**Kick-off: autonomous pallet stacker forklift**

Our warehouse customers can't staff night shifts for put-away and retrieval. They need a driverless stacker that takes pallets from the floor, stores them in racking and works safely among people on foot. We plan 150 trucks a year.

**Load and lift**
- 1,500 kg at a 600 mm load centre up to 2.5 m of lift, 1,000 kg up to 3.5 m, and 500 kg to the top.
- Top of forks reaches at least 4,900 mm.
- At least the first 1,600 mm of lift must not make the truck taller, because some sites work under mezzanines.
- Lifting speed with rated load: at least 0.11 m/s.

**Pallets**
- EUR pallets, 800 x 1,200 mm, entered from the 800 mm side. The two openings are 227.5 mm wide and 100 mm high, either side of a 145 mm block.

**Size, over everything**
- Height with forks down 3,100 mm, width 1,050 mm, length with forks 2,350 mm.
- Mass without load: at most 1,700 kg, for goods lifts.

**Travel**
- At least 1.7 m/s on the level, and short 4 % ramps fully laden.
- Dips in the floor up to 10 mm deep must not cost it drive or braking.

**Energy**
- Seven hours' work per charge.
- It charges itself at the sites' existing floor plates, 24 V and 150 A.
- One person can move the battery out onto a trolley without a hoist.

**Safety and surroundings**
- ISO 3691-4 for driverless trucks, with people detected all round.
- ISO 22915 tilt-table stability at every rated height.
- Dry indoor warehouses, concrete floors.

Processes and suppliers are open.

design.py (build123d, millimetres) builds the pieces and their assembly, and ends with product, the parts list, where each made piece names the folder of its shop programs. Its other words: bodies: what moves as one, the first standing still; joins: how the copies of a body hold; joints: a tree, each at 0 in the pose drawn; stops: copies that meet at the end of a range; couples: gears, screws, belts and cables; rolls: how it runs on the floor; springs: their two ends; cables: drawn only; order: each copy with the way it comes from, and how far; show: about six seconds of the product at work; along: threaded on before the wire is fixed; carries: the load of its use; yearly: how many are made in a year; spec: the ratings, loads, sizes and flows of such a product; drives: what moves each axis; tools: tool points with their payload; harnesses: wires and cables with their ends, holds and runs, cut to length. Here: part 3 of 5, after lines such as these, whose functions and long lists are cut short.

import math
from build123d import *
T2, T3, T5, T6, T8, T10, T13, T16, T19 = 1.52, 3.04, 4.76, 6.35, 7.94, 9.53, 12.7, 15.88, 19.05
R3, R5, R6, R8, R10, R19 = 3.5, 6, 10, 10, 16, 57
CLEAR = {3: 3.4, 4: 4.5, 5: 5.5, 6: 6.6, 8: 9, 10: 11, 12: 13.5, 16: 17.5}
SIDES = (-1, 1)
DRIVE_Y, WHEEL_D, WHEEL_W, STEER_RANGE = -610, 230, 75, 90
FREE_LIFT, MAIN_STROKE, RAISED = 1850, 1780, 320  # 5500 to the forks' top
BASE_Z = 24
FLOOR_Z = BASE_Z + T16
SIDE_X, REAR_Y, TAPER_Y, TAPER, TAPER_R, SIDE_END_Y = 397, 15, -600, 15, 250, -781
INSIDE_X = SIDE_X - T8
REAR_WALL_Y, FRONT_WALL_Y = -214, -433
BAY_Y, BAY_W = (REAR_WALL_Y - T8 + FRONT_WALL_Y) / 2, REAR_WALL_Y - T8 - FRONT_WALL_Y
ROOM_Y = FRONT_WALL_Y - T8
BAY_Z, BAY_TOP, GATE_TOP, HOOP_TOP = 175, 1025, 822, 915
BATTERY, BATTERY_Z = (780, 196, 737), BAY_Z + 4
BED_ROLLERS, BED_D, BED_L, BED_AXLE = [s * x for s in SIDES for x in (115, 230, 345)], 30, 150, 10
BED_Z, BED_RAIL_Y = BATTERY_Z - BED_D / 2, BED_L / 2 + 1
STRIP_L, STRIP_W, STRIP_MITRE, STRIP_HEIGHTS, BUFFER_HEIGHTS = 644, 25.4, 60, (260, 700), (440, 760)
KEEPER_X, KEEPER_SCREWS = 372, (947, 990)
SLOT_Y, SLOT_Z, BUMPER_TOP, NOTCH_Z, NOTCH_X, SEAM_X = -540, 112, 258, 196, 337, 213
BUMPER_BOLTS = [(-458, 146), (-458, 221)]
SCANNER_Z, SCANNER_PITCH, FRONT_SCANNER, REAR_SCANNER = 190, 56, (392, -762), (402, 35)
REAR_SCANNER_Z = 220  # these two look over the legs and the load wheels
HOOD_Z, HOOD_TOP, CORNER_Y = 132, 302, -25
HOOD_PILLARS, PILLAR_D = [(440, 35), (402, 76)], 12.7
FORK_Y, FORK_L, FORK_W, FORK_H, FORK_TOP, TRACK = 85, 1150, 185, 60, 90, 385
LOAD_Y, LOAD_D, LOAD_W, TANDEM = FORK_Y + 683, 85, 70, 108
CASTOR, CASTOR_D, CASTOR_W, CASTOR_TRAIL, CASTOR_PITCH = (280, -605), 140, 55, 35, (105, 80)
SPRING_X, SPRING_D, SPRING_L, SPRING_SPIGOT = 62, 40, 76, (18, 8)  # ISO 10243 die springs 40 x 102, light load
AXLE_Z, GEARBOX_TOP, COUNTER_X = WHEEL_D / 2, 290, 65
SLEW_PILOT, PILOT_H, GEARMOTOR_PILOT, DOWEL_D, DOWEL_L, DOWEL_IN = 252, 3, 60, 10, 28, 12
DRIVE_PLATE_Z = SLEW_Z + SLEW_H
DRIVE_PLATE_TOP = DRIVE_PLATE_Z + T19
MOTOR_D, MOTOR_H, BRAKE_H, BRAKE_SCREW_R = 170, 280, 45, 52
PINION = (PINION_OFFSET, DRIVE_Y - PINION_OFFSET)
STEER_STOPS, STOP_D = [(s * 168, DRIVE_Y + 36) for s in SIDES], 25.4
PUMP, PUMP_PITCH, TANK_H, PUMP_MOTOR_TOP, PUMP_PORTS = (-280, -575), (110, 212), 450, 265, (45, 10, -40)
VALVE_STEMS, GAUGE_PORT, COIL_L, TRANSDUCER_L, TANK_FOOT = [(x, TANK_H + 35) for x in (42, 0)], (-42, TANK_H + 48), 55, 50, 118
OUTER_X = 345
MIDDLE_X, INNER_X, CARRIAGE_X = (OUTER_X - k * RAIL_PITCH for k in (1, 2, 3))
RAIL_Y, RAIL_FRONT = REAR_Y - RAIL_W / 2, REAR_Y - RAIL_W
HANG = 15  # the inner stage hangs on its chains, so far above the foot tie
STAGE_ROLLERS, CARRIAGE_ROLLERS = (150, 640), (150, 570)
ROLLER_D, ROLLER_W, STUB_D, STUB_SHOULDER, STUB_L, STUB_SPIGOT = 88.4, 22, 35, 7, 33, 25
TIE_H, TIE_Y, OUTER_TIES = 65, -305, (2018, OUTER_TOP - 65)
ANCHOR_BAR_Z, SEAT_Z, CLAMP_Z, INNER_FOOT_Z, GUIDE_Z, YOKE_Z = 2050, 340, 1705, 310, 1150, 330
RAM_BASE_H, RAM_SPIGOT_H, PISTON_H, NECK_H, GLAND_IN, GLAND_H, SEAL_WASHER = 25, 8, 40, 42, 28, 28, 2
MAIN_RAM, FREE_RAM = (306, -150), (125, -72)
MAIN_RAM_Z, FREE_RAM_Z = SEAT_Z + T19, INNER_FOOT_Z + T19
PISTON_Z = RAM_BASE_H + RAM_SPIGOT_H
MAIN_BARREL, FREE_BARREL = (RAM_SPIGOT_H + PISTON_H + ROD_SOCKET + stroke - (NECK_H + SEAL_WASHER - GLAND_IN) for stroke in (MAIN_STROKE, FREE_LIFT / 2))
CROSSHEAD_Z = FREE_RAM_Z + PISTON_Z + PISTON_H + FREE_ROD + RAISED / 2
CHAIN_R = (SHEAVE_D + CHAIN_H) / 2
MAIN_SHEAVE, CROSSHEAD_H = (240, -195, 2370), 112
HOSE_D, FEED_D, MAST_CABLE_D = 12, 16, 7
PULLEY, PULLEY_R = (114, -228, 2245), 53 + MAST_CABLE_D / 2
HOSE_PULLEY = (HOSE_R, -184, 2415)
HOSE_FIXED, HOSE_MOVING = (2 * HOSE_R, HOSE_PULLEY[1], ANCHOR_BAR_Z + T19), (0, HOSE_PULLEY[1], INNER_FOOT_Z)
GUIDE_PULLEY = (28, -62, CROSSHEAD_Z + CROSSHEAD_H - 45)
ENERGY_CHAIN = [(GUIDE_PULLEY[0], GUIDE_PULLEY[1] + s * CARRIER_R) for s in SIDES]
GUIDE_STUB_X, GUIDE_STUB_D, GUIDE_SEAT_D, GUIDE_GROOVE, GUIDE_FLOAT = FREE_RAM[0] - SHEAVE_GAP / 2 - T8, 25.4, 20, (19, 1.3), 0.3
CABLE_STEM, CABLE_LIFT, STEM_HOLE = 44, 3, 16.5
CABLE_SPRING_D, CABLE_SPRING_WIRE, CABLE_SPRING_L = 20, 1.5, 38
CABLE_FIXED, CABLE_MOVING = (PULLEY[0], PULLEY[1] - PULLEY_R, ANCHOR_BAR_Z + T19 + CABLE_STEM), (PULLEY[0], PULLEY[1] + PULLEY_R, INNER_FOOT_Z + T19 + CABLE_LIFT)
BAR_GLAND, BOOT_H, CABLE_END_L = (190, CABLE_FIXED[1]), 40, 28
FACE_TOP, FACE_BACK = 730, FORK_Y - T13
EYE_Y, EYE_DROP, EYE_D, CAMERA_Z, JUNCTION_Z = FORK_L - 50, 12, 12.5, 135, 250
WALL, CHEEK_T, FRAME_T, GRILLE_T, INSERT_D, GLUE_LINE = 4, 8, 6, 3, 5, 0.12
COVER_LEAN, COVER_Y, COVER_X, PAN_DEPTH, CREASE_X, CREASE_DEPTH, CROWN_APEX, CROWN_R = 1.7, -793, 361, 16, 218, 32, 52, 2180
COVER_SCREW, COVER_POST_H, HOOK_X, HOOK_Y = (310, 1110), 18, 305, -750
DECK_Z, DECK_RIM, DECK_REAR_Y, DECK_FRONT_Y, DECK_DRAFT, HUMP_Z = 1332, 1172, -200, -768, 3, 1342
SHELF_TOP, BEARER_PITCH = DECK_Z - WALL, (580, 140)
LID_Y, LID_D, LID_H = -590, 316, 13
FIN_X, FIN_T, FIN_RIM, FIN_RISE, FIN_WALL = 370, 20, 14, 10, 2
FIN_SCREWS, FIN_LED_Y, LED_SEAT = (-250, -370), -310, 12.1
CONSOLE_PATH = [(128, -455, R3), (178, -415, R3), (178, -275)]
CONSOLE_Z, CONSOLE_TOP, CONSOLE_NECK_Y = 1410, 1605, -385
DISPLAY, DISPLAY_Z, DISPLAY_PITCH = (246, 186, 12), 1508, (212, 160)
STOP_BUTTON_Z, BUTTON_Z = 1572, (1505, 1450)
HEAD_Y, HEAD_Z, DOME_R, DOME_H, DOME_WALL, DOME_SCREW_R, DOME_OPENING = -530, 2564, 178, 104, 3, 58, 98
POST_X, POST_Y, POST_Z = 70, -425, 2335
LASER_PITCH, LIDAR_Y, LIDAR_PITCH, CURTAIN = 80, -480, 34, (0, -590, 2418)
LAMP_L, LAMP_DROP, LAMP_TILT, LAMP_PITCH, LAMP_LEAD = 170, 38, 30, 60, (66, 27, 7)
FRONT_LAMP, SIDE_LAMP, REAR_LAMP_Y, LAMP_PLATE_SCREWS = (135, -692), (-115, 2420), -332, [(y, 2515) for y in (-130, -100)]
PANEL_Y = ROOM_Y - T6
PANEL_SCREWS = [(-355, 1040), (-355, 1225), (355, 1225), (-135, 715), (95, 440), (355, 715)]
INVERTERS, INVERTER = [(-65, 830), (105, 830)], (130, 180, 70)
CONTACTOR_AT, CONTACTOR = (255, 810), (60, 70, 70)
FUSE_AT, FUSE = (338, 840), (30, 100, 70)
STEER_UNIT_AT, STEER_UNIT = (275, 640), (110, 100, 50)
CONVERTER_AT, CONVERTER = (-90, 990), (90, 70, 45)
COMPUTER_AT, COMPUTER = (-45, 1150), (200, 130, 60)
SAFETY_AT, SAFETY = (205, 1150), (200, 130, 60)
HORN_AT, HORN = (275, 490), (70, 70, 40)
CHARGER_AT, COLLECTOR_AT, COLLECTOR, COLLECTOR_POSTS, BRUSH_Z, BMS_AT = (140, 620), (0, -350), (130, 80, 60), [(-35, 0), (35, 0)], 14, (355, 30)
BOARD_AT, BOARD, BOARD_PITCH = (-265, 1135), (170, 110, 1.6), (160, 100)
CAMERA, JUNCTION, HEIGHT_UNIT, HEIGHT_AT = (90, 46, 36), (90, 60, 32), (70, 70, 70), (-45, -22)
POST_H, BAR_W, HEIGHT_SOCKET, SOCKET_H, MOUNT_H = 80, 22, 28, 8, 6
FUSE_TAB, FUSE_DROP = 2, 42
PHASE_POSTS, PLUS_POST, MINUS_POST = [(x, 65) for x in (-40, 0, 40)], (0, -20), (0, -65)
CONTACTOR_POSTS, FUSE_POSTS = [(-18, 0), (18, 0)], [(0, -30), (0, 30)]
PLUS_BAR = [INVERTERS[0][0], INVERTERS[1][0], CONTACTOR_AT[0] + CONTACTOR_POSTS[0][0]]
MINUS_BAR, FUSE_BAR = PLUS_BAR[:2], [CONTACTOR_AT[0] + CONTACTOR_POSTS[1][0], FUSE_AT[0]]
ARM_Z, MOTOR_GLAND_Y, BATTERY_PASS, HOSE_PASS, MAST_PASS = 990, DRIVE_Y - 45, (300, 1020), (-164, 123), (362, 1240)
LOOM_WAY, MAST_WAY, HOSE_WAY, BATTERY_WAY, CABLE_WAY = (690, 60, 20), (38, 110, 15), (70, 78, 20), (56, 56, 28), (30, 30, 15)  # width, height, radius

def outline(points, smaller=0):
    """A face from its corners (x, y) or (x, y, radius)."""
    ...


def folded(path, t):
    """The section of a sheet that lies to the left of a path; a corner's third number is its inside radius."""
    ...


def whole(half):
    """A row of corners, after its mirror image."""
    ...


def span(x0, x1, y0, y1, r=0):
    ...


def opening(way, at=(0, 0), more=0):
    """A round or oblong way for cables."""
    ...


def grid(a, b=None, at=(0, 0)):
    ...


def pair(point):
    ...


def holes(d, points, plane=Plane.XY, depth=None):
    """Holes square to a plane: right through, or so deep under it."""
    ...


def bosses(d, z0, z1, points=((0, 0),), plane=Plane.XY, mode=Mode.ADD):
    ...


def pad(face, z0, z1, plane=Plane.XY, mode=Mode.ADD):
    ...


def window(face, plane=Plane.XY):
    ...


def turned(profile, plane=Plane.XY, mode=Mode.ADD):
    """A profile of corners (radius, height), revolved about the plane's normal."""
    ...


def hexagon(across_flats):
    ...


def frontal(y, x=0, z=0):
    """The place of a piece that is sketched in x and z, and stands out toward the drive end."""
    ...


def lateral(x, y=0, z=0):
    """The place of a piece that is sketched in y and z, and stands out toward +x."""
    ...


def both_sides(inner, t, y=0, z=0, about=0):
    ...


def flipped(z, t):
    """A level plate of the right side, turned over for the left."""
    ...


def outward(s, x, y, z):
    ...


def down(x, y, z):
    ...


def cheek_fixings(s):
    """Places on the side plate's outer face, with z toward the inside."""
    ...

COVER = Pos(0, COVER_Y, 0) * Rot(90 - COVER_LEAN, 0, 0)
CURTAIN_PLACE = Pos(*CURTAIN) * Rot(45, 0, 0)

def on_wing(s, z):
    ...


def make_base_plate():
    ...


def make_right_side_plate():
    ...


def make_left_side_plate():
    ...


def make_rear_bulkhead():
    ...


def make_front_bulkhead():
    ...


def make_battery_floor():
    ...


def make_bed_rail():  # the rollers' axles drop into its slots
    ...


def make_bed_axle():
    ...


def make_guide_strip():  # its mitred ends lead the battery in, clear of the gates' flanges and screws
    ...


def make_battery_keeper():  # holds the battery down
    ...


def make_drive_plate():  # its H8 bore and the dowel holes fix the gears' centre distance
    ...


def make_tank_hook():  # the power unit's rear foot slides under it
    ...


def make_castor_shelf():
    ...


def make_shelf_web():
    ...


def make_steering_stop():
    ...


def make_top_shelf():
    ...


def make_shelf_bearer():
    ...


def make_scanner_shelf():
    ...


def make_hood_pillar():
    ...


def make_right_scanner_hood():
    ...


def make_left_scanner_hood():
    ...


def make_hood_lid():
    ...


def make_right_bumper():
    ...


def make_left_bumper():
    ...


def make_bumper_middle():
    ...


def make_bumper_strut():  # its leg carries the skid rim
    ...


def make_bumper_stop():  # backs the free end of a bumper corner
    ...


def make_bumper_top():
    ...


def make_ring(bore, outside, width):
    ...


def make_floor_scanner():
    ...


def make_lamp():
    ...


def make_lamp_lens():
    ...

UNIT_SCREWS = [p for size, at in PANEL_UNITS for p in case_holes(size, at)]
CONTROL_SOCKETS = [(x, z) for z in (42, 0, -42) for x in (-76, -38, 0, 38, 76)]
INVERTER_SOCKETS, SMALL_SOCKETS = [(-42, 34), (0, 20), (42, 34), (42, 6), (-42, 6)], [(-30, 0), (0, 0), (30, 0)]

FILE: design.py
STEER_SOCKETS, JUNCTION_SOCKETS, COIL_SOCKET, HORN_SOCKET = grid(56, 44), grid(56, 28), (0, 24), (0, 20)
ARM_SCREWS = pair((14, ARM_Z + 35))
BOARD_HOLES = [(x, s * BOARD_PITCH[1] / 2) for x in (-BOARD_PITCH[0] / 2, 0, BOARD_PITCH[0] / 2) for s in SIDES]
BOARD_INLET, INLET_PEG = (-72, -34), (3.48, -8.47)  # pin 1 of the Mega-Fit header, and its polarising peg from there
BOARD_POSTS = [(BOARD_AT[0] + x, BOARD_AT[1] + z) for x, z in BOARD_HOLES]


def make_electronics_panel():
    with BuildPart() as part:
        extrude(outline([(-370, 1240, 8), (-370, 1025, 8), (-155, 1025, 8), (-155, 700, 8), (80, 700, 8), (80, 425, 8), (368, 425, 8), (368, 1240, 8)]), T6)
        holes(CLEAR[6], PANEL_SCREWS)
        holes(5, UNIT_SCREWS + ARM_SCREWS)
        holes(3, BOARD_POSTS)
        holes(BATTERY_WAY[0], [BATTERY_PASS])
    return part.part


def make_cable_arm():
    with BuildPart() as part:
        pad(folded([(MOTOR_GLAND_Y - 28, ARM_Z), (PANEL_Y, ARM_Z, R6), (PANEL_Y, ARM_Z + 55)], T6), -26, 26, Plane.YZ)
        holes(CLEAR[5], ARM_SCREWS, Plane(frontal(PANEL_Y)))
        holes(32, [(0, MOTOR_GLAND_Y)], Plane.XY.offset(ARM_Z))
        holes(16, [(0, DRIVE_Y)], Plane.XY.offset(ARM_Z))
    return part.part


def bus_bar(posts):
    with BuildPart() as part:
        extrude(span(posts[0] - 12, posts[-1] + 12, -BAR_W / 2, BAR_W / 2, 4), T3)
        holes(CLEAR[8], [(x, 0) for x in posts])
    return part.part


def make_plus_bar():
    return bus_bar(PLUS_BAR)


def make_minus_bar():
    return bus_bar(MINUS_BAR)


def make_fuse_bar():
    return bus_bar(FUSE_BAR)


def make_branch_fuse():
    """A fuse block that is bolted straight onto a bus bar, with a screw terminal under it."""
    with BuildPart() as part:
        extrude(span(-10, 10, -20, 10, 4), FUSE_TAB)
        pad(span(-11, 11, -FUSE_DROP, -14, 2), 0, 20)
        holes(CLEAR[8], [(0, 0)])
    return part.part


def make_distribution_board():
    w, h, t = BOARD
    with BuildPart() as part:
        extrude(span(-w / 2, w / 2, -h / 2, h / 2), t)
        holes(3.2, BOARD_HOLES)
        holes(1.8, [INLET_PEG], Plane(Pos(*BOARD_INLET)))
    return part.part


def make_board_spacer():
    with BuildPart() as part:
        extrude(hexagon(5.5), 10)
        bosses(3, -5, 0)
        holes(3, [(0, 0)], Plane.XY.offset(10), 7)
    return part.part


def make_battery():
    length, w, h = BATTERY
    with BuildPart() as part:
        pad(outline(whole([(w / 2, 0, 3), (w / 2, h - 22, 10), (w / 2 - 22, h, 10)])), -length / 2, length / 2, Plane.YZ)
        grip = outline(whole([(w / 2 - 12, h - 92, 3), (w / 2 - 12, h - 28, 6), (w / 2 - 28, h - 12, 6)]))
        pad(grip, length / 2 - 55, length / 2, Plane.YZ, Mode.SUBTRACT)
        pad(grip, -length / 2, 55 - length / 2, Plane.YZ, Mode.SUBTRACT)
        bosses(16, 6 - w / 2, w / 2 - 6, pair((length / 2 - 18, h - 62)), Plane.XZ)  # grab bars
        pad(span(-length / 2, length / 2, -w / 2, w / 2, 10), 0, h, mode=Mode.INTERSECT)
        bosses(16, h, h + SOCKET_H, [BMS_AT])
        pad(span(BATTERY_PASS[0] - 32, BATTERY_PASS[0] + 32, 12, 48, 3), h, h + 10)  # SB175 socket
    return part.part


def make_cable_gland(thread, cable):
    with BuildPart() as part:
        extrude(hexagon(thread + 4), 5)
        turned([(0, -6), (thread / 2, -6), (thread / 2, 5), (thread / 2 + 1.5, 5), (thread / 2 + 1.5, 20, 3), (0, 20)])
        holes(cable, [(0, 0)])
    return part.part


def make_mast_cable_end():
    """An M12 bulkhead plug with a cable grip. One is locked in the anchor bar; the other's stem slides in the inner foot, where a spring keeps the cable taut."""
    with BuildPart() as part:
        extrude(hexagon(20), 6)
        turned([(0, -CABLE_STEM - CABLE_END_L), (8, -CABLE_STEM - CABLE_END_L), (8, 20), (5.5, BOOT_H), (0, BOOT_H)])
    return part.part


def make_cable_spring():  # gives 18 as the main chains stretch and wear
    return make_ring(CABLE_SPRING_D - 2 * CABLE_SPRING_WIRE, CABLE_SPRING_D, CABLE_SPRING_L)


def make_grommet(way, t):
    """A rubber grommet, or edge trim, in a way through plates of that thickness."""
    with BuildPart() as part:
        pad(opening(way), 0, t)
        for z in (-2, t):
            pad(opening(way, more=2), z, z + 2)
        window(opening(way, more=-2))
    return part.part


# ---------------------------------------------------------------- standard parts

def make_set_screw(d, length):  # ISO 4026
    with BuildPart() as part:
        turned([(0, -length), (0.4 * d, -length), (d / 2, 0.1 * d - length), (d / 2, 0), (0, 0)])
        pad(hexagon(d / 2), -0.6 * d, 0, mode=Mode.SUBTRACT)
    return part.part


def make_cap_screw(d, length):  # ISO 4762
    head, key = {3: (5.5, 2.5), 4: (7, 3), 5: (8.5, 4), 6: (10, 5), 8: (13, 6), 10: (16, 8), 12: (18, 10)}[d]
    with BuildPart() as part:
        turned([(0, -length), (d / 2, -length), (d / 2, 0), (head / 2, 0), (head / 2, 0.9 * d), (head / 2 - 0.1 * d, d), (0, d)])
        pad(hexagon(key), 0.45 * d, d, mode=Mode.SUBTRACT)
    return part.part


def make_button_screw(d, length):  # ISO 7380
    head, key = {4: (7.6, 2.5), 6: (10.5, 4), 8: (14, 5), 10: (17.5, 6), 16: (28, 10)}[d]
    with BuildPart() as part:
        turned([(0, -length), (d / 2, -length), (d / 2, 0), (head / 2, 0), (head / 2, 0.12 * d), (0.38 * head, 0.38 * d), (0.22 * head, 0.55 * d), (0, 0.55 * d)])
        pad(hexagon(key), 0.2 * d, d, mode=Mode.SUBTRACT)
    return part.part


def make_nut(d, across_flats, height):
    with BuildPart() as part:
        extrude(hexagon(across_flats), height)
        holes(d, [(0, 0)])
    return part.part


def make_dowel():  # ISO 8734, m6
    with BuildPart() as part:
        bosses(DOWEL_D + 0.012, 0, DOWEL_L)
        chamfer(part.edges().filter_by(GeomType.CIRCLE), 0.8)
    return part.part


def make_circlip(groove, outside, t=1.5):  # DIN 471
    with BuildPart() as part:
        bosses(outside, 0, t)
        holes(groove, [(0, 0)])
        window(span(0, outside, -2, 2))
    return part.part


# ---------------------------------------------------------------- places

UP, OVER = (lambda z: Pos(0, 0, z)), Rot(180, 0, 0)
STEER = Pos(0, DRIVE_Y)
HUB, MOTOR = STEER * lateral(0, 0, AXLE_Z), STEER * UP(GEARBOX_TOP + 4)
BRAKE = MOTOR * UP(MOTOR_H)
STEER_SHAFT = Pos(*PINION, GEARBOX_TOP - 2) * Rot(0, 0, 135)
LEGS = [s * TRACK / 2 for s in SIDES]

LOAD_WHEELS = [lateral(x, LOAD_Y + t * TANDEM / 2, LOAD_D / 2) for x in LEGS for t in SIDES]
LOAD_ENDS = [w * turn * UP(LOAD_W / 2) for w in LOAD_WHEELS for turn in (OVER, Pos())]
SCANNERS = pair((*FRONT_SCANNER, SCANNER_Z)) + pair((*REAR_SCANNER, REAR_SCANNER_Z))
ROLLERS = [outward(s, x, RAIL_Y, z + lift) for x, heights, lift in ((MIDDLE_X, STAGE_ROLLERS, 0), (INNER_X, STAGE_ROLLERS, HANG), (CARRIAGE_X, CARRIAGE_ROLLERS, RAISED))
           for s in SIDES for z in heights]
PULLEY_FACE, HOSE_PULLEY_FACE = PULLEY[0] + ROLLER_W / 2 + STUB_SHOULDER, frontal(HOSE_PULLEY[1] - ROLLER_W / 2 - STUB_SHOULDER, *HOSE_PULLEY[::2])
STUBS = ROLLERS + [outward(-1, -PULLEY_FACE, *PULLEY[1:]), HOSE_PULLEY_FACE * OVER]
BED = [frontal(BAY_Y, x, BED_Z) for x in BED_ROLLERS]
CASTOR_SPRINGS = [(x + s * SPRING_X, y - CASTOR_TRAIL) for x, y in pair(CASTOR) for s in SIDES]
POWER_UNIT = Pos(*PUMP, DRIVE_PLATE_TOP)
RAMS = [Pos(*p, MAIN_RAM_Z) for p in pair(MAIN_RAM)] + [Pos(*p, FREE_RAM_Z) for p in pair(FREE_RAM)]
NECKS = [p * UP(RAM_BASE_H + length) for p, length in zip(RAMS, (MAIN_BARREL, MAIN_BARREL, FREE_BARREL, FREE_BARREL))]
GLANDS = [p * UP(NECK_H + SEAL_WASHER) for p in NECKS]
PISTONS = [p * UP(PISTON_Z + out) for p, out in zip(RAMS, (0, 0, RAISED / 2, RAISED / 2))]
FREE_SHEAVE = (*FREE_RAM, CROSSHEAD_Z + CROSSHEAD_H)
SHEAVES = [lateral(*p) for p in pair(MAIN_SHEAVE) + pair(FREE_SHEAVE)]
GUIDE_STUB = outward(-1, -GUIDE_STUB_X, *GUIDE_PULLEY[1:])
SHEAVE_PINS = [outward(s, *p) for p in (MAIN_SHEAVE, FREE_SHEAVE) for s in SIDES]
ANCHORS = [p for (x, y, _), way, z in ((MAIN_SHEAVE, -1, ANCHOR_BAR_Z), (FREE_SHEAVE, -1, GUIDE_Z), (MAIN_SHEAVE, 1, INNER_FOOT_Z), (FREE_SHEAVE, 1, YOKE_Z + RAISED))
           for p in pair((x, y + way * CHAIN_R, z + T19 / 2))]
CARRIAGE = UP(RAISED)
FORKS = [CARRIAGE * Pos(x, FORK_Y, FORK_TOP) for x in LEGS]
CHEEK_FIXINGS = cheek_fixings(-1) + cheek_fixings(1)
COVER_FIXINGS = [COVER * Pos(*p, PAN_DEPTH - WALL) for p in pair(COVER_SCREW)]
SCREEN = frontal(CONSOLE_PATH[0][1], 0, DISPLAY_Z)
LAMP_X = OUTER_X + T10 + T8
LAMP_FEET = [lateral(-LAMP_X, *SIDE_LAMP) * OVER, lateral(LAMP_X, *SIDE_LAMP) * Rot(0, 0, 180), *(Pos(*p, HEAD_Z) * Rot(0, 180, 0) for p in pair(FRONT_LAMP)), down(0, REAR_LAMP_Y, POST_Z - T5)]
LAMPS = [p * UP(LAMP_DROP) * Rot(tilt, 0, 0) for p, tilt in zip(LAMP_FEET, 2 * [-LAMP_TILT] + 3 * [90 - LAMP_TILT])]
LASER = Pos(0, HEAD_Y, HEAD_Z + T6)
PLUS_Z, MINUS_Z = (INVERTERS[0][1] + p[1] for p in (PLUS_POST, MINUS_POST))
BAR_POSTS = [(x, PLUS_Z) for x in PLUS_BAR + FUSE_BAR] + [(x, MINUS_Z) for x in MINUS_BAR]
FUSED_POSTS = BAR_POSTS[2:4]
BARE_POSTS = [(at[0] + x, at[1] + z) for at in INVERTERS for x, z in PHASE_POSTS] + [(FUSE_AT[0], FUSE_AT[1] + FUSE_POSTS[1][1])] + [(CHARGER_AT[0] + x, CHARGER_AT[1] + z) for x, z in CONTACTOR_POSTS]
CABLE_GLANDS = [(*BAR_GLAND, ANCHOR_BAR_Z + T19), (0, DRIVE_Y, ARM_Z + T6), (*ENERGY_CHAIN[0], GUIDE_Z + T19), (*ENERGY_CHAIN[1], YOKE_Z + RAISED + T19),
                (*ENERGY_CHAIN[0], INNER_FOOT_Z + T19)]


def on_panel(at, out=0):
    return frontal(PANEL_Y - out, *at)


def placed(piece, places):
    return [place * piece for place in places]


# ---------------------------------------------------------------- wiring and hoses
# Battery rail, 24 V, 170 A at most, as it lifts at full power only while it stands: fuse in the battery, SB175 plug, 175 A fuse, main contactor, bus bars.
#   Inverter-1: pump motor, 170 A, 3 x 50 mm2; its current-controlled output sets the lowering valve, by the height encoder's speed.
#   Inverter-2: traction motor, 115 A, 3 x 35 mm2, with its thermistor and encoder.
#   Steering controller, 25 A fuse, 4 mm2: steering motor and its absolute encoder, one hybrid cable.
#   Key switch, 3 A fuse: wakes the DC/DC converter and the three drives, which precharge through it.
#   Charging, 150 A: floor collector, charge contactor, main fuse. The collector is dead until the truck stands on the charger; the battery reports over CAN.
# Control rail, isolated 24 V, 12.5 A: 15 A fuse and DC/DC converter ahead of the contactor, distribution board with a 12 A fuse.
#   4 A: vehicle computer, which feeds the display, navigation laser, and over the CAN bus the height encoder.
#   6.3 A: safety controller, which feeds the five scanners, pressure transducer, main contactor, brake and holding valve, and reads the buttons.
#   4 A: switched outputs for the line projectors, blue spots, status lights, horn and charge contactor.
# A stop button or a scanner field makes the safety controller drop both channels of safe torque off, the main contactor, whose mirror contact it reads,
# and both poles of the brake and the holding valve, which close by their springs.
# It weighs the load by the pressure in the free lift, and stops the pump in the same way at the height that this load is rated for.

RIGHT, LEFT, REAR, FRONT, ABOVE, BELOW = (1, 0, 0), (-1, 0, 0), (0, 1, 0), (0, -1, 0), (0, 0, 1), (0, 0, -1)
MOUNTS = []


def rounded(vector):
    return [round(c, 3) + 0.0 for c in vector]


def end(on, place, by, **more):
    """A plug, lead or fitting that leaves along the z axis of its place."""
    plane = Plane(place)
    row = plane.z_dir.cross(Vector(more["exit"])) if "exit" in more else plane.x_dir
    return {"on": on, "by": by, "at": rounded(plane.origin), "out": rounded(plane.z_dir), "row": rounded(row), **more}


def socket(on, size, at, spot, by="M12 5", **more):
    return end(on, on_panel(at, size[2] + SOCKET_H) * Pos(*spot), by, keyed="coding and numbered sleeves", **more)


def computer(k, by="M12 8"):
    return socket("Vehicle computer-1", COMPUTER, COMPUTER_AT, CONTROL_SOCKETS[k], by)


def safety(k, by="M12 8"):
    return socket("Safety controller-1", SAFETY, SAFETY_AT, CONTROL_SOCKETS[k], by)


def inverter(k, j, **more):
    return socket(f"Inverter-{k}", INVERTER, INVERTERS[k - 1], INVERTER_SOCKETS[j], **more)


def steering_unit(k, by):
    return socket("Steering controller-1", STEER_UNIT, STEER_UNIT_AT, STEER_SOCKETS[k], by)


def junction(k, by, **more):
    return end("Carriage junction box-1", CARRIAGE * frontal(FACE_BACK, 0, JUNCTION_Z) * Pos(*JUNCTION_SOCKETS[k], JUNCTION[2] + SOCKET_H), by, keyed="coding and numbered sleeves", **more)


def mast_cable_end(k, exit):
    return end(f"Mast cable end-{k}", Pos(*(CABLE_FIXED, CABLE_MOVING)[k - 1]) * down(0, 0, -CABLE_STEM - CABLE_END_L), "M12 8", exit=exit, fitted_in_place=True)


def header(k):
    return {"board": "Distribution board-1", "ref": f"J{k}", "keyed": "numbered sleeves"}


def lug(k, out):
    """A ring terminal under one of the terminal screws."""
    at = on_panel((BAR_POSTS + BARE_POSTS)[k - 1], POST_H + T3 * (k <= len(BAR_POSTS))).position
    return {"on": f"Terminal screw-{k}", "by": "ring M8", "at": rounded(at), "out": out, "row": FRONT}


def brush_lug(k, out):
    at = Vector(*COLLECTOR_AT, FLOOR_Z + POST_H) + COLLECTOR_POSTS[k - 1]
    return {"on": f"Collector terminal screw-{k}", "by": "ring M8", "at": rounded(at), "out": out, "row": ABOVE}


def fused(name, k, aside=0):
    return end(f"{name} fuse-1", on_panel(FUSED_POSTS[k], POST_H + T3 + 10) * Pos(aside, -FUSE_DROP) * Rot(90, 0, 0), "screw")


def tie(host, at, normal, along, d):
    """A cable tie round a bundle of that diameter, on a mount that is bonded to the host."""
    MOUNTS.append((host, Plane(at, x_dir=along, z_dir=normal).location))
    return {"tie": f"Tie mount-{len(MOUNTS)}", "at": rounded(Vector(at) + Vector(normal) * (MOUNT_H + d / 2)), "along": along}


def panel_tie(x, z, along, d):
    return tie("Electronics panel-1", (x, PANEL_Y, z), FRONT, along, d)


def side_tie(s, y, z, d, along=ABOVE):
    return tie(f"{'Left' if s < 0 else 'Right'} side plate-1", (s * INSIDE_X, y, z), (-s, 0, 0), along, d)


def rail_tie(y, z, d):
    return tie("Outer rail-2", (OUTER_X, y, z), RIGHT, ABOVE, d)


def shelf_tie(x, y, along, d):
    return tie("Top shelf-1", (x, y, SHELF_TOP - T6), BELOW, along, d)


def gland(k):
    return {"by": f"Cable gland-{k}", "at": rounded(Vector(CABLE_GLANDS[k - 1]) + (0, 0, 8)), "along": ABOVE}


def fork_at(at, along):
    return {"at": at, "along": along}


def harness(name, after, ends, holds, runs, **content):
    return {"name": name, "after": after, "ends": ends, "holds": holds, "runs": runs, **content}


def ready(kind, d, start, finish, amps=0.3):
    return {"kind": kind, "d": d, "from": start, "to": finish, "amps": amps, "colour": "black"}


def single(name, kind, d, *way, after="Console back-1", amps=0.3):
    """One cable or hose: its ends, holds, free lengths and points in turn."""
    named = {f"h{k}": stop for k, stop in enumerate([stop for stop in way[1:-1] if isinstance(stop, dict)], 1)}
    keys = iter(named)
    run = ["a", *[next(keys) if isinstance(stop, dict) else stop for stop in way[1:-1]], "b"]
    return harness(name, after, {"a": way[0], "b": way[-1]}, named, [run], cables=[ready(kind, d, "a", "b", amps)])


def two_core(start, finish, nets, amps, pins=("1", "2")):
    return {"kind": "2x0.5 cable", "d": 4.6, "from": start, "to": finish, "cores": [[net, str(k), pin, colour, amps] for k, net, pin, colour in zip((1, 2), nets, pins, ("brown", "blue"))]}


def phases(size, amps):
    return [[phase, f"{phase}.1", f"motor.{k}", f"{size} mm2 silicone black", amps] for k, phase in enumerate("UVW", 1)]


def scanner_lead(k):
    return end(f"Safety scanner-{k}", Pos(*SCANNERS[k - 1]) * UP(6), "lead")


def to_rear_scanner(k):
    """Through the rear bulkhead, and down the pocket between the side plate and the mast."""
    s = SIDES[k - 3]
    return [side_tie(s, -290, 1196, 5, REAR), 1155, (s * 370, -218, 1194), (s * 378, -165, 1100), (s * 378, -160, 380), (s * 378, -80, 270),
            tie(f"Scanner shelf-{k - 2}", (s * 375, -16, REAR_SCANNER_Z + T13), ABOVE, REAR, 5), 195, (s * 368, 50, 262), (s * 385, 52, 288), scanner_lead(k)]


def lamp_lead(k):
    return end(f"Line projector-{k}" if k < 4 else f"Blue spot lamp-{k - 3}", LAMPS[k - 1] * Pos(*LAMP_LEAD) * Rot(-90, 0, 0), "lead")


def pump_port(k):
    return end("Hydraulic power unit-1", VALVE_BLOCK * lateral(75, PUMP_PORTS[k], 35), "fitting")


def solenoid(name, k):
    return end(f"{name} solenoid-1", VALVE_BLOCK * Pos(VALVE_STEMS[k][0], -100, 54), "Superseal 2", keyed="coding and numbered sleeves")


def ram_port(k):
    return end(f"Burst valve-{k}", RAMS[k - 1] * down(0, 0, -42), "fitting")


def hose(name, *way, bore=6, **more):
    return single(name, f"black hydraulic hose DN{bore}, 210 bar", {6: HOSE_D, 10: FEED_D}[bore], *way, amps=0, **more)


VALVE_BLOCK = Pos(*PUMP, DRIVE_PLATE_TOP + TANK_H)
SENSOR, DATA, BUS, LAST = "M12 sensor cable", "Cat5e cable with power", "CAN bus cable", "Console back-1"
CHAIN_FLEX = "chain-flex robot cable, data and power"
WINGS = [on_wing(s, z) for s in SIDES for z in (STOP_BUTTON_Z, *BUTTON_Z)]
BUTTONS = ["Emergency stop button-1", "Push button-1", "Key switch-1", "Emergency stop button-2", "Push button-2", "Push button-3"]
CONTACTS = [end(copy, place * down(0, 0, -32), "screw", pitch=12 if k % 3 else 5) for k, (copy, place) in enumerate(zip(BUTTONS, WINGS))]

harnesses = [
    harness("Battery cable", "Battery-1",
            {"battery": end("Battery-1", Pos(BATTERY_PASS[0], BAY_Y + 30, BATTERY_Z + BATTERY[2] + 10), "SB175 2"), "plus": lug(14, ABOVE), "minus": lug(7, RIGHT)},
            {"y": fork_at((300, -470, 1020), FRONT)},
            [["battery", 215, (300, -350, 1040), "y"], ["y", 190, (325, -530, 975), "plus"], ["y", 400, (250, -535, 990), (195, -550, 900), (190, -548, 800), "minus"]],
            wires=[["B+", "battery.1", "plus.1", "50 mm2 silicone red", 170], ["B-", "battery.2", "minus.1", "50 mm2 silicone black", 170]]),
    single("Battery bus", BUS, 6, end("Battery-1", Pos(0, BAY_Y, BATTERY_Z + BATTERY[2] + SOCKET_H) * Pos(*BMS_AT), "M12 5"), 325, (360, -330, 1090),
           tie("Front bulkhead-1", (230, FRONT_WALL_Y, 1140), REAR, RIGHT, 6), 520, (110, -400, 1180), (70, -437, 1280), (40, -595, 1240), computer(4, "M12 5"), after="Battery-1"),
    harness("Charging cable", LAST, {"plus": brush_lug(2, RIGHT), "minus": brush_lug(1, (0.8, -0.6, 0)), "contactor": lug(15, BELOW), "bar": lug(6, (0.6, 0, -0.8))},
            {"y": fork_at((150, -400, 123), (0.6, -0.8, 0)), "t": panel_tie(130, 480, ABOVE, 23)},
            [["plus", 124, "y"], ["minus", 190, (50, -385, 125), "y"], {"via": ["y", 440, (164, -440, 125), (160, -490, 200), (159, -488, 365), "t"], "cover": "ties"},
             ["t", 160, "contactor"], ["t", 370, (60, -462, 590), (15, -505, 690), "bar"]],
            wires=[["CHARGE+", "plus.1", "contactor.1", "50 mm2 silicone red", 150], ["B-", "minus.1", "bar.1", "50 mm2 silicone black", 150]]),
    harness("Charging link", LAST, {"contactor": lug(16, (0.6, 0, 0.8)), "fuse": lug(5, BELOW)}, {}, [["contactor", 285, (215, -522, 695), (300, -522, 712), "fuse"]],
            wires=[["B+ FUSED", "contactor.1", "fuse.1", "50 mm2 silicone red", 150]]),
    harness("Pump motor cable", LAST,
            {"U": lug(8, ABOVE), "V": lug(9, ABOVE), "W": lug(10, ABOVE), "motor": end("Hydraulic power unit-1", VALVE_BLOCK * Pos(0, -44, PUMP_MOTOR_TOP), "lead", pitch=24)},
            {"y": fork_at((-90, -625, 1010), (-0.6, -0.5, 0.6))},
            [["U", 150, (-105, -555, 950), "y"], ["V", 155, (-68, -555, 950), "y"], ["W", 165, (-35, -555, 950), "y"], ["y", 380, (-165, -660, 1135), (-250, -630, 1180), "motor"]], wires=phases(50, 170)),
    harness("Traction motor cable", LAST,
            {"U": lug(11, ABOVE), "V": lug(12, ABOVE), "W": lug(13, ABOVE), "aux": inverter(2, 1), "brake": safety(7, "M12 4"),
             "motor": end("Traction motor stator-1", MOTOR * Pos(0, -84, MOTOR_H + 14), "lead", pitch=10)},
            {"y": fork_at((100, -600, 1020), (-0.2, -0.4, 0.9)), "gland": {"by": "Motor cable gland-1", "at": (0, MOTOR_GLAND_Y, ARM_Z + T6 + 8), "along": ABOVE}},
            [["U", 150, "y"], ["V", 140, "y"], ["W", 150, "y"], ["aux", 190, (105, -592, 890), "y"], ["brake", 385, (200, -620, 1100), (165, -640, 960), (110, -600, 965), "y"],
             {"via": ["y", 220, (55, -640, 1090), "gland"], "cover": "ties"}, ["gland", 480, (0, -700, 800), "motor"]],
            wires=phases(35, 115) + [[net, pin, f"motor.{k}", "0.5 mm2 flex grey", amps]
                                     for k, (net, pin, amps) in enumerate((("BRAKE+", "brake.1", 1.3), ("BRAKE-", "brake.3", 1.3), ("KTY+", "aux.1", 0), ("KTY-", "aux.2", 0)), 4)]),
    single("Brake lead", "2x0.5 cable", 4.6, end("Brake body-1", BRAKE * lateral(62, 0, 25), "lead"), 145, (92, -635, 595), (80, -685, 578),
           end("Traction motor stator-1", MOTOR * lateral(42, -84, MOTOR_H), "lead"), amps=1.3),
    harness("Traction encoder cable", LAST, {"encoder": end("Traction encoder-1", BRAKE * UP(BRAKE_H + 42), "M12 8", fitted_in_place=True), "safety": safety(10), "inverter": inverter(2, 3)},
            {"gland": gland(2), "y": fork_at((55, -590, 1065), RIGHT)},
            [["encoder", 330, (8, -605, 840), "gland", 95, "y", 140, (110, -610, 1085), "safety"], ["y", 360, (165, -610, 1030), (165, -615, 900), "inverter"]],
            cables=[ready("4x0.14 screened robot cable", 4, "encoder", unit_end, 0.1) for unit_end in ("safety", "inverter")]),
    harness("Steering supply", LAST, {"plus": fused("Steering", 0), "minus": lug(7, BELOW), "unit": steering_unit(1, "M23 2")}, {"y": fork_at((225, -600, 700), (0.3, 0, -0.95))},
            [["plus", 100, "y"], ["minus", 180, (125, -545, 725), (190, -590, 735), "y"], ["y", 61, "unit"]],
            wires=[["B+ SWITCHED", "plus.1", "unit.1", "4 mm2 flex red", 20], ["B-", "minus.1", "unit.2", "4 mm2 flex black", 20]]),
    single("Steering motor cable", "hybrid servo cable, 3 x 4 mm2 and encoder pairs", 11, steering_unit(0, "M23 9"), 360, (240, -640, 640), (200, -690, 740), (140, -730, 755),
           end("Steering gearmotor-1", Pos(*PINION, DRIVE_PLATE_TOP + 253), "M23 9"), amps=17),
    harness("Converter supply", LAST, {"plus": fused("Converter", 1, -5), "minus": lug(6, BELOW), "unit": socket("DC-DC converter-1", CONVERTER, CONVERTER_AT, SMALL_SOCKETS[2], "M12 power 2", exit=RIGHT)},
            {"t": panel_tie(20, 945, ABOVE, 6)},
            [["plus", 515, (250, -505, 728), (100, -470, 722), (22, -470, 760), "t"], ["minus", 350, (-55, -518, 718), (-5, -485, 720), (17, -478, 765), "t"], ["t", 130, (10, -490, 972), "unit"]],
            wires=[["B+ FUSED", "plus.1", "unit.1", "2.5 mm2 flex red", 11], ["B-", "minus.1", "unit.2", "2.5 mm2 flex black", 11]]),
    harness("Board supply", LAST, {"unit": socket("DC-DC converter-1", CONVERTER, CONVERTER_AT, SMALL_SOCKETS[0], "M12 power 2", exit=LEFT), "board": header(1)},
            {"t": panel_tie(-260, 1045, RIGHT, 7)}, [["unit", 175, "t", 145, (-335, -500, 1065), "board"]],
            wires=[["VIN", "unit.1", "board.1", "AWG14 red", 9.8], ["GND", "unit.2", "board.2", "AWG14 black", 9.8]]),
    harness("Computer loom", LAST, {"feed": header(2), "outputs": header(4), "power": computer(10, "M12 4"), "io": computer(5)}, {"y": fork_at((-180, -560, 1110), (0.7, -0.7, 0))},
            [["feed", 140, (-260, -505, 1100), "y"], ["outputs", 100, "y"], ["y", 95, (-140, -585, 1108), "power"], ["y", 110, (-140, -588, 1140), "io"]],
            wires=[["+24V_PC", "feed.1", "power.1", "AWG20 red", 2.5], ["GND", "feed.2", "power.3", "AWG20 black", 2.5],
                   *[[net, f"outputs.{k}", f"io.{k}", "AWG24 white", 0.01] for k, net in enumerate(("BLUE_IN", "AMBER_IN", "HORN_IN", "RED_IN", "GREEN_IN", "GND"), 1)]]),
    harness("Safety loom", LAST, {"feed": header(3), "charge": header(5), "safety": safety(11, "M12 power 4")},
            {f"t{k}": panel_tie(x, 1066, RIGHT, 6) for k, x in ((1, -150), (2, 100))},
            [["feed", 140, (-235, -497, 1075), "t1"], ["charge", 95, (-190, -495, 1078), "t1"], {"via": ["t1", 260, "t2", 215, (160, -540, 1062), (167, -585, 1085), "safety"], "cover": "braid"}],
            wires=[["+24V_SAFE", "feed.1", "safety.1", "AWG18 red", 4.6], ["GND", "feed.2", "safety.3", "AWG18 black", 4.6], ["CHARGE_IN", "charge.1", "safety.4", "AWG22 white", 0.01],
                   ["GND", "charge.2", "safety.2", "AWG22 black", 0.01]]),
    harness("Enable loom", "Console screw-1",
            {"safety": safety(8), "pump": inverter(1, 3), "traction": inverter(2, 4), "steering": steering_unit(2, "M12 5"), "fuse": fused("Converter", 1, 5), "key": CONTACTS[2],
             "converter": socket("DC-DC converter-1", CONVERTER, CONVERTER_AT, SMALL_SOCKETS[1], "M12 4")},
            {"t1": panel_tie(197, 940, ABOVE, 6), "t2": panel_tie(50, 1000, ABOVE, 6), "t3": panel_tie(80, 1228, ABOVE, 3), "t4": tie("Console foot-1", (-20, CONSOLE_NECK_Y + T3, 1375), REAR, ABOVE, 3),
             "y": fork_at((22, -572, 900), (0, 0.6, 0.8)), "low": panel_tie(197, 745, ABOVE, 4)},
            [{"via": ["safety", 310, (235, -590, 1100), (205, -500, 1040), "t1", 200, "low"], "cover": "braid"}, {"via": ["t1", 275, (170, -465, 1030), (80, -465, 1045), "t2"], "cover": "braid"},
             ["low", 175, (235, -490, 712), (272, -540, 735), "fuse"], {"via": ["low", 360, (200, -480, 620), (240, -540, 570), (300, -580, 595), "steering"], "cover": "braid"},
             {"via": ["t2", 170, (38, -500, 945), "y"], "cover": "braid"}, ["y", 105, (-10, -592, 855), "pump"], ["y", 105, (50, -592, 855), "traction"],
             ["t2", 260, (10, -510, 1050), (-70, -570, 1020), "converter"],
             {"via": ["t2", 260, (80, -462, 1110), "t3", 275, (60, -437, 1292), (-10, -345, 1320), "t4", 155, (-70, -372, 1415), "key"], "cover": "braid"}],
            wires=[["KEY+", "fuse.1", "key.1", "AWG22 red", 1.5],
                   *[["KEY", a, b, "AWG22 orange", 1.5] for a, b in (("key.2", "converter.1"), ("converter.1", "pump.1"), ("pump.1", "traction.1"), ("traction.1", "steering.1"))],
                   *[[net, a, b, "AWG24 yellow", 0.05] for k, net in enumerate(("STO A", "STO 0V", "STO B"), 2)
                     for a, b in ((f"safety.{k}", f"traction.{k}"), (f"safety.{k}", f"steering.{k}"))],
                   *[[f"PUMP {net}", f"safety.{k + 3}", f"pump.{k}", "AWG24 violet", 0.05] for k, net in enumerate(("STO A", "STO 0V", "STO B"), 2)]]),
    harness("Hydraulic loom", LAST,
            {"safety": safety(3), "valve": solenoid("Holding", 1), "pressure": end("Pressure transducer-1", POWER_UNIT * frontal(-65 - TRANSDUCER_L, *GAUGE_PORT), "M12 4", exit=ABOVE)},
            {"t1": shelf_tie(130, -660, RIGHT, 9), "t2": shelf_tie(-200, -660, RIGHT, 9), "t3": tie("Hydraulic power unit-1", (-305, PUMP[1] - 60, 1070), FRONT, ABOVE, 9)},
            [["safety", 250, (240, -610, 1220), (200, -655, 1300), "t1", 335, "t2", 315, (-300, -660, 1240), "t3"], ["t3", 185, "valve"], ["t3", 215, "pressure"]],
            cables=[two_core("safety", "valve", ("HOLD+", "HOLD-"), 0.75),
                    {"kind": "4x0.25 screened cable", "d": 5, "from": "safety", "to": "pressure",
                     "cores": [[net, str(k + 4), str(k), colour, 0.04] for k, (net, colour) in enumerate((("P+", "brown"), ("P A", "white"), ("P-", "blue"), ("P B", "black")), 1)]}]),
    single("Safety link", DATA, 6, computer(9), 160, (80, -605, 1150), safety(5)),
    single("Pump bus", BUS, 6, computer(11, "M12 5"), 320, (-110, -595, 1070), (-135, -600, 960), (-120, -605, 880), inverter(1, 0)),
    single("Inverter bus", BUS, 6, inverter(1, 2, exit=RIGHT), 74, inverter(2, 0, exit=LEFT)),
    single("Traction bus", BUS, 6, safety(12, "M12 5"), 335, (203, -605, 1060), (185, -625, 900), inverter(2, 2)),
    single("Steering bus", BUS, 6, safety(14, "M12 5"), 270, (330, -590, 1070), side_tie(1, -556, 900, 6), 295, (360, -585, 720), steering_unit(3, "M12 5")),
    harness("Contactor cable", LAST, {"safety": safety(13, "M12 4"), "contactor": socket("Main contactor-1", CONTACTOR, CONTACTOR_AT, COIL_SOCKET, "M12 4")}, {},
            [["safety", 325, (245, -592, 1070), (253, -600, 875), "contactor"]],
            cables=[{"kind": "4x0.5 cable", "d": 5.4, "from": "safety", "to": "contactor", "cores": [[net, str(k), str(k), colour, amps] for k, (net, colour, amps) in enumerate((
                ("COIL+", "brown", 0.6), ("MIRROR OUT", "white", 0.01), ("COIL-", "blue", 0.6), ("MIRROR IN", "black", 0.01)), 1)]}]),
    single("Antenna cable", "coax", 2.8, computer(7, "SMA"), 225, (-40, -590, 1175), (-10, -605, 1240), end("Antenna-1", down(0, LID_Y, SHELF_TOP - 16), "lead")),
    single("Left front scanner cable", SENSOR, 5, safety(6), 335, (150, -630, 1190), (90, -690, 1300), shelf_tie(0, -700, RIGHT, 5), 230, shelf_tie(-220, -700, RIGHT, 5), 430, (-340, -640, 1260),
           side_tie(-1, -555, 1020, 5), 540, (-360, -640, 925), (-315, -690, 825), tie("Hydraulic power unit-1", (-290, PUMP[1] - 95, 560), FRONT, ABOVE, 5), 475, (-262, -722, 365), (-285, -730, 250),
           (-360, -752, 232), scanner_lead(1)),
    single("Right front scanner cable", SENSOR, 5, safety(9), 245, (330, -595, 1140), side_tie(1, -530, 1000, 5), 403, side_tie(1, -530, 600, 5), 615, (290, -690, 450), (262, -722, 365), (285, -730, 250),
           (360, -752, 232), scanner_lead(2)),
    single("Left rear scanner cable", SENSOR, 5, safety(1), 565, (167, -592, 1230), (167, -437, 1258), (140, -290, 1200), tie("Rear bulkhead-1", (0, REAR_WALL_Y - T8, 1200), FRONT, RIGHT, 5), 420,
           (-280, -310, 1200), *to_rear_scanner(3)),
    single("Right rear scanner cable", SENSOR, 5, safety(4), 420, (281, -592, 1230), (310, -437, 1258), *to_rear_scanner(4)),
    single("Height encoder cable", BUS, 6, inverter(1, 1), 375, (-80, -600, 810), (-110, -520, 700), tie("Front bulkhead-1", (-120, ROOM_Y, 560), FRONT, ABOVE, 6), 650, (-143, -474, 365),
           (-143, -474, 150), (-140, -437, 90), tie("Base plate-1", (-105, -310, FLOOR_Z), ABOVE, (0.6, 0.8, 0), 6), 235, (-45, -218, 68),
           end("Height encoder-1", frontal(HEIGHT_AT[1] - HEIGHT_UNIT[1] / 2 - SOCKET_H, HEIGHT_AT[0], FLOOR_Z + HEIGHT_SOCKET), "M12 5")),
    harness("Horn cable", LAST, {"board": header(10), "horn": socket("Horn-1", HORN, HORN_AT, HORN_SOCKET, "Superseal 2"),
                                 "charge": header(11), "coil": socket("Charge contactor-1", CONTACTOR, CHARGER_AT, COIL_SOCKET, "M12 4", exit=LEFT)},
            {"t1": tie("Front bulkhead-1", (-180, ROOM_Y, 950), FRONT, ABOVE, 9), "t2": tie("Front bulkhead-1", (-40, ROOM_Y, 660), FRONT, RIGHT, 9)},
            [["board", 285, (-215, -515, 1140), (-195, -515, 1040), "t1", 410, (-160, -454, 690), "t2", 440, (50, -490, 560), (130, -550, 520), (250, -550, 520), "horn"],
             ["charge", 290, (-195, -520, 1150), (-182, -515, 1040), "t1"], ["t2", 220, (50, -530, 645), "coil"]],
            cables=[two_core("board", "horn", ("+24V_OUT", "HORN_LOW"), 0.35), two_core("charge", "coil", ("+24V_OUT", "CHARGE_LOW"), 0.6, ("1", "3"))]),
    harness("Valve cable", LAST, {"inverter": inverter(1, 4), "valve": solenoid("Lowering", 0)}, {},
            [["inverter", 380, (-112, -640, 850), (-170, -690, 965), (-225, -680, 975), "valve"]], cables=[two_core("inverter", "valve", ("LOWER+", "LOWER-"), 0.75)]),
    harness("Status lights", LAST, {"green": header(8), "amber": header(9), **{f"led{k}": end(f"Status LED-{k}", down(s * FIN_X, FIN_LED_Y, DECK_Z - 14), "lead") for k, s in ((1, -1), (2, 1))}},
            {"t1": shelf_tie(-250, -400, REAR, 4), "t2": shelf_tie(-150, -255, RIGHT, 3), "t3": shelf_tie(230, -255, RIGHT, 3)},
            [["green", 215, (-269, -500, 1220), (-258, -450, 1285), "t1"], ["amber", 215, (-247, -500, 1220), (-248, -450, 1285), "t1"], ["t1", 195, (-300, -330, 1290), (-355, -312, 1290), "led1"],
             {"via": ["t1", 200, "t2", 395, "t3", 175, (300, -280, 1298), (355, -305, 1295), "led2"], "cover": "sleeve"}],
            wires=[[net, pin, f"led{k}.{j}", f"AWG22 {colour}", 0.13] for k in (1, 2)
                   for j, (net, pin, colour) in enumerate((("+24V_OUT", ("green.1", "amber.1")[k - 1], "red"), ("GREEN_LOW", "green.2", "green"), ("AMBER_LOW", "amber.2", "orange")), 1)]),
    single("Display cable", DATA, 6, computer(0), 640, (-121, -595, 1235), (-110, -437, 1285), (-55, -335, 1330), (-70, -350, 1430), (-75, -390, 1490), end("Display-1", SCREEN * down(0, 0, -34), "M12 8", exit=LEFT),
           after="Console screw-1", amps=0.45),
    harness("Console buttons", "Console screw-1", {"safety": safety(0, "pluggable 3.81 12"), **{f"b{k}": CONTACTS[k] for k in (0, 1, 3, 4, 5)}},
            {"t": tie("Console foot-1", (50, CONSOLE_NECK_Y + T3, 1385), REAR, ABOVE, 7), "left": fork_at((-85, -370, 1430), (-0.5, 0, 0.85)), "right": fork_at((85, -370, 1430), (0.5, 0, 0.85))},
            [{"via": ["safety", 435, (129, -590, 1235), (110, -437, 1288), (55, -345, 1325), "t"], "cover": "braid"}, ["t", 155, (0, -368, 1412), "left"], ["t", 65, "right"],
             ["left", 175, "b0"], ["left", 110, "b1"], ["right", 175, "b3"], ["right", 110, "b4"], ["right", 70, "b5"]],
            wires=[[net, a, b, "AWG24 " + ("yellow" if "STOP" in net else "white"), 0.02] for net, a, b in (
                ("STOP A OUT", "safety.1", "b0.1"), ("STOP A", "b0.2", "b3.1"), ("STOP A IN", "b3.2", "safety.2"), ("STOP B OUT", "safety.3", "b0.3"), ("STOP B", "b0.4", "b3.3"), ("STOP B IN", "b3.4", "safety.4"),
                *[(f"{name} {j}", f"safety.{4 + 2 * i + j}", f"b{k}.{j}") for i, (name, k) in enumerate((("START", 1), ("PAUSE", 4), ("RESET", 5))) for j in (1, 2)])]),
    harness("Mast loom", LAST,
            {"pc1": computer(1), "pc2": computer(2), "pc3": computer(3), "safety": safety(2), "red": header(6), "blue": header(7), **{f"lamp{k}": lamp_lead(k) for k in range(1, 6)},
             "laser": end("Navigation laser-1", LASER * down(0, 25, -6), "M12 8"), "curtain": end("Curtain scanner-1", CURTAIN_PLACE * lateral(58, 30, 16), "M12 8", exit=REAR),
             "camera": end("Obstacle camera-1", lateral(40, LIDAR_Y, POST_Z + 9), "M12 8", exit=ABOVE), "carriage": mast_cable_end(1, RIGHT)},
            {"lamps": tie("Front bulkhead-1", (-200, FRONT_WALL_Y, 1220), REAR, RIGHT, 6), "y": fork_at((260, -340, 1230), (0.7, 0.7, 0)),
             "r1": rail_tie(-50, 1400, 18), "r2": rail_tie(-50, 1900, 18), "r3": rail_tie(-50, 2180, 18), "corner": tie("Outer tie-1", (250, TIE_Y, 2490), FRONT, RIGHT, 15),
             "post": tie("Head post-1", (POST_X, -400, 2515), RIGHT, REAR, 15), "middle": tie("Anchor bar-1", (0, -238, ANCHOR_BAR_Z + T19), ABOVE, RIGHT, 4),
             "left": tie("Anchor bar-1", (-295, -238, ANCHOR_BAR_Z + T19), ABOVE, RIGHT, 4), "head": tie("Head plate-1", (80, -590, HEAD_Z), BELOW, REAR, 5),
             "bar": tie("Anchor bar-1", (290, -250, ANCHOR_BAR_Z + T19), ABOVE, REAR, 7), "g1": gland(1)},
            [["pc1", 605, (-83, -595, 1235), (-60, -437, 1270), (150, -385, 1240), "y"], ["pc2", 565, (-45, -595, 1235), (-20, -437, 1270), (160, -395, 1245), "y"],
             ["pc3", 520, (5, -595, 1232), (30, -437, 1270), (170, -402, 1250), "y"], ["safety", 355, (205, -592, 1230), (210, -437, 1265), "y"],
             {"via": ["red", 270, (-313, -500, 1220), (-300, -437, 1262), "lamps"], "cover": "sleeve"}, {"via": ["blue", 255, (-291, -500, 1220), (-285, -437, 1262), "lamps"], "cover": "sleeve"},
             {"via": ["lamps", 505, (150, -415, 1220), "y"], "cover": "sleeve"},
             {"via": ["y", 455, (362, -218, 1228), (364, -100, 1260), "r1", 502, (364, -50, 1715), "r2", 288, (376, -50, 2050), "r3", 495, (368, -210, 2320), (335, -315, 2450), "corner", 215, "post"], "cover": "spiral"},
             ["post", 185, (45, -490, 2480), "laser"], ["post", 195, "curtain"], ["post", 215, (80, -470, 2460), "camera"],
             {"via": ["post", 205, "head", 365, (0, -625, 2550), (-150, -625, 2510), (-195, -650, 2482), "lamp3"], "cover": "sleeve"},
             {"via": ["head", 145, (74, -630, 2510), (70, -660, 2482), "lamp4"], "cover": "sleeve"},
             {"via": ["post", 390, (90, -445, 2460), (85, -420, 2300), (70, -380, 2235), "lamp5"], "cover": "sleeve"},
             {"via": ["bar", 320, (268, -262, 2082), (230, -235, 2078), "middle", 297, "left", 430, (-355, -170, 2125), (-360, -70, 2290), "lamp1"], "cover": "sleeve"},
             {"via": ["r3", 280, (356, -90, 2290), (358, -170, 2360), "lamp2"], "cover": "sleeve"},
             ["r3", 355, (368, -130, 2240), (345, -205, 2150), "bar", 210, (262, -292, 2105), (205, -286, 2140), "g1", 105, "carriage"]],
            cables=[ready(DATA, 6, "pc2", "laser", 0.45), ready(DATA, 6, "pc3", "camera"), ready(SENSOR, 5, "safety", "curtain"), ready(CHAIN_FLEX, MAST_CABLE_D, "pc1", "carriage", 0.5)],
            wires=[[net, f"{source}.{j}", f"lamp{k}.{j}", f"AWG22 {colour}", 0.75] for k, source in enumerate(("lamp2", "red", "red", "blue", "blue"), 1)
                   for j, net, colour in ((1, "+24V_OUT", "red"), (2, "BLUE_LOW" if source == "blue" else "RED_LOW", "black"))]),

    harness("Carriage cable", LAST, {"mast": mast_cable_end(2, LEFT), "carriage": junction(3, "M12 8", exit=ABOVE, fitted_in_place=True)}, {f"g{k}": gland(k) for k in (3, 4, 5)},
            [["mast", 190, (40, -145, 245), "g5", 842, "g3"], {"via": ["g3", 1640, "g4"], "chain": True}, ["g4", 89, "carriage"]], cables=[ready(CHAIN_FLEX, MAST_CABLE_D, "mast", "carriage", 0.5)]),
    single("Pallet camera cable", DATA, 6, junction(1, "M12 8"), 180, (-28, -55, 520), end("Pallet camera-1", CARRIAGE * frontal(FACE_BACK, 0, CAMERA_Z) * Pos(*SMALL_SOCKETS[0], CAMERA[2] + SOCKET_H), "M12 8")),
    *[single(f"Photocell cable {k}", SENSOR, 3.5, junction(2 * k - 2, "M12 4", exit=(s, 0, 0), fitted_in_place=True), 135, (s * 85, 25, 535),
             tie("Carriage plate-1", (s * 90, FACE_BACK, 480), FRONT, ABOVE, 3.5), 205, (s * 96, 45, 425), (s * 102, 78, 399),
             {"by": "glue", "on": f"Inner shank-{k}", "at": (s * 104.4, 180, 398), "along": REAR}, 788, (s * 104, 245, 398), (s * 116, 290, 398.5), (s * 118, 880, 400.5),
             tie(f"Fork-{k}", (s * 126, 965, RAISED + FORK_TOP - T6), BELOW, REAR, 3.5), 207,
             end(f"Fork photocell-{k}", FORKS[k - 1] * frontal(EYE_Y - T6 - 25, 0, -T6 - EYE_DROP), "lead"), amps=0.05, after=f"Tie mount-{len(MOUNTS)}") for k, s in ((1, -1), (2, 1))],
    hose("Left main ram hose", pump_port(0), 360, (-160, -515, 800), tie("Front bulkhead-1", (-176, ROOM_Y, 560), FRONT, ABOVE, HOSE_D), 975,
         (-174, -478, 365), (-178, -478, 170), (-182, -437, 125), (-300, -260, 115), (-306, -170, 150), ram_port(1)),
    hose("Right main ram hose", pump_port(1), 360, (-150, -550, 790), tie("Front bulkhead-1", (-150, ROOM_Y, 560), FRONT, ABOVE, HOSE_D), 880, (-160, -495, 365), (-160, -495, 180), (-158, -437, 125), (-100, -300, 90),
         tie("Base plate-1", (115, -290, FLOOR_Z), ABOVE, RIGHT, HOSE_D), 495, (300, -260, 112), (306, -170, 150), ram_port(2)),
    hose("Free-lift feed hose", pump_port(2), 960, (-145, -605, 925), (-165, -550, 1050), (-165, -525, 1205), (-165, -437, 1280), (-100, -300, 1275), shelf_tie(150, -285, RIGHT, FEED_D), 460, (335, -272, 1275),
         (362, -218, 1272), rail_tie(-92, 1400, FEED_D), 402, (361, -92, 1715), rail_tie(-92, 1800, FEED_D), 460, (356, -165, 1875), (295, -240, 1880), (212, -205, 1915),
         end("Bulkhead union-1", Pos(*HOSE_FIXED) * down(0, 0, -30), "fitting"), bore=10),
    hose("Left free-lift hose", end("Hose tee-1", down(*HOSE_MOVING) * outward(-1, 20, 0, 22), "fitting"), 355, (-120, -178, 250), (-140, -125, 185), (-127, -78, 205), ram_port(3), after="Burst valve-4"),
    hose("Right free-lift hose", end("Hose tee-1", down(*HOSE_MOVING) * UP(42), "fitting"), 360, (20, -166, 170), (105, -90, 175), ram_port(4), after="Burst valve-4"),
]

if __name__ == "__main__":
    side_lamp, lens, m16_nut = make_lamp(), make_lamp_lens(), make_nut(16, 24, 14.8)
    assembly = Compound(children=[
        UP(BASE_Z) * make_base_plate(),  # Base plate-1
        make_left_side_plate(),  # Left side plate-1
        make_right_side_plate(),  # Right side plate-1
        frontal(REAR_WALL_Y) * make_rear_bulkhead(),  # Rear bulkhead-1
        frontal(FRONT_WALL_Y) * make_front_bulkhead(),  # Front bulkhead-1
        Pos(0, BAY_Y, BAY_Z + 1 - T8) * make_battery_floor(),  # Battery floor-1
        *placed(make_bed_rail(), [frontal(BAY_Y - BED_RAIL_Y), frontal(BAY_Y + BED_RAIL_Y + T6)]),  # Bed rail
        *placed(make_bed_axle(), BED),  # Bed roller axle
        *placed(make_ring(BED_AXLE + 0.1, BED_D, BED_L), [p * UP(-BED_L / 2) for p in BED]),  # Bed roller
        *placed(make_guide_strip(), [Pos(0, BAY_Y + s * (BAY_W - T6) / 2, z) * Rot(0, 0, -s * 90) * Rot(90, 0, 0) for s in SIDES for z in STRIP_HEIGHTS]),  # Guide strip
        UP(DRIVE_PLATE_Z) * make_drive_plate(),  # Drive plate-1
        *placed(make_tank_hook(), both_sides(30, T8, z=DRIVE_PLATE_TOP, about=PUMP[0])),  # Tank hook
        *placed(make_castor_shelf(), flipped(SCANNER_Z, T13)),  # Castor shelf
        *placed(make_shelf_web(), both_sides(250, T10)),  # Shelf web
        *placed(make_steering_stop(), [down(*p, DRIVE_PLATE_TOP) for p in STEER_STOPS]),  # Steering stop
        *placed(make_shelf_bearer(), [Pos(s * BEARER_PITCH[0] / 2, BAY_Y, SHELF_TOP - T6 - T8) for s in SIDES]),  # Shelf bearer
        make_top_shelf(),  # Top shelf-1
        *placed(make_cap_screw(6, 14), [down(*p, SHELF_TOP - T6 - T8) for p in grid(*BEARER_PITCH, (0, BAY_Y))]),  # Shelf screw
        *placed(make_scanner_shelf(), flipped(REAR_SCANNER_Z, T13)),  # Scanner shelf
        *placed(make_hood_pillar(), [Pos(s * x, y, REAR_SCANNER_Z + T13) for s in SIDES for x, y in HOOD_PILLARS]),  # Hood pillar
        UP(HOOD_Z) * make_left_scanner_hood(),  # Left scanner hood-1
        UP(HOOD_Z) * make_right_scanner_hood(),  # Right scanner hood-1
        *placed(make_hood_lid(), flipped(HOOD_TOP - T3, T3)),  # Hood lid
        *placed(make_button_screw(6, 12), [Pos(s * x, y, HOOD_TOP) for s in SIDES for x, y in HOOD_PILLARS]),  # Hood screw
        *placed(make_floor_scanner(), [down(*p) for p in SCANNERS]),  # Safety scanner
        *placed(make_cap_screw(5, 20), [Pos(*p, at[2] + T13) for at in SCANNERS for p in grid(SCANNER_PITCH, at=at)]),  # Scanner screw
        make_left_bumper(),  # Left bumper-1
        make_right_bumper(),  # Right bumper-1
        make_bumper_middle(),  # Bumper middle-1
        *placed(make_bumper_strut(), both_sides(SEAM_X - 17, T13)),  # Bumper strut
        *placed(make_bumper_stop(), both_sides(SEAM_X - 17 + T13, T13)),  # Bumper stop
        *placed(make_bumper_top(), flipped(BUMPER_TOP - T5, T5)),  # Bumper top
        *placed(make_button_screw(10, 20), [outward(s, SIDE_X + T5, *p) for s in SIDES for p in BUMPER_BOLTS]),  # Bumper screw
        *placed(make_nut(10, 17, 8), [outward(-s, -INSIDE_X, *p) for s in SIDES for p in BUMPER_BOLTS]),  # Bumper nut
        Pos(0, BAY_Y, BATTERY_Z) * make_battery(),  # Battery-1
        *placed(make_battery_keeper(), [Pos(s * KEEPER_X, 0) for s in SIDES]),  # Battery keeper
        *placed(make_button_screw(8, 12), [frontal(REAR_WALL_Y - T8 - T5, s * KEEPER_X, z) for s in SIDES for z in KEEPER_SCREWS]),  # Keeper screw
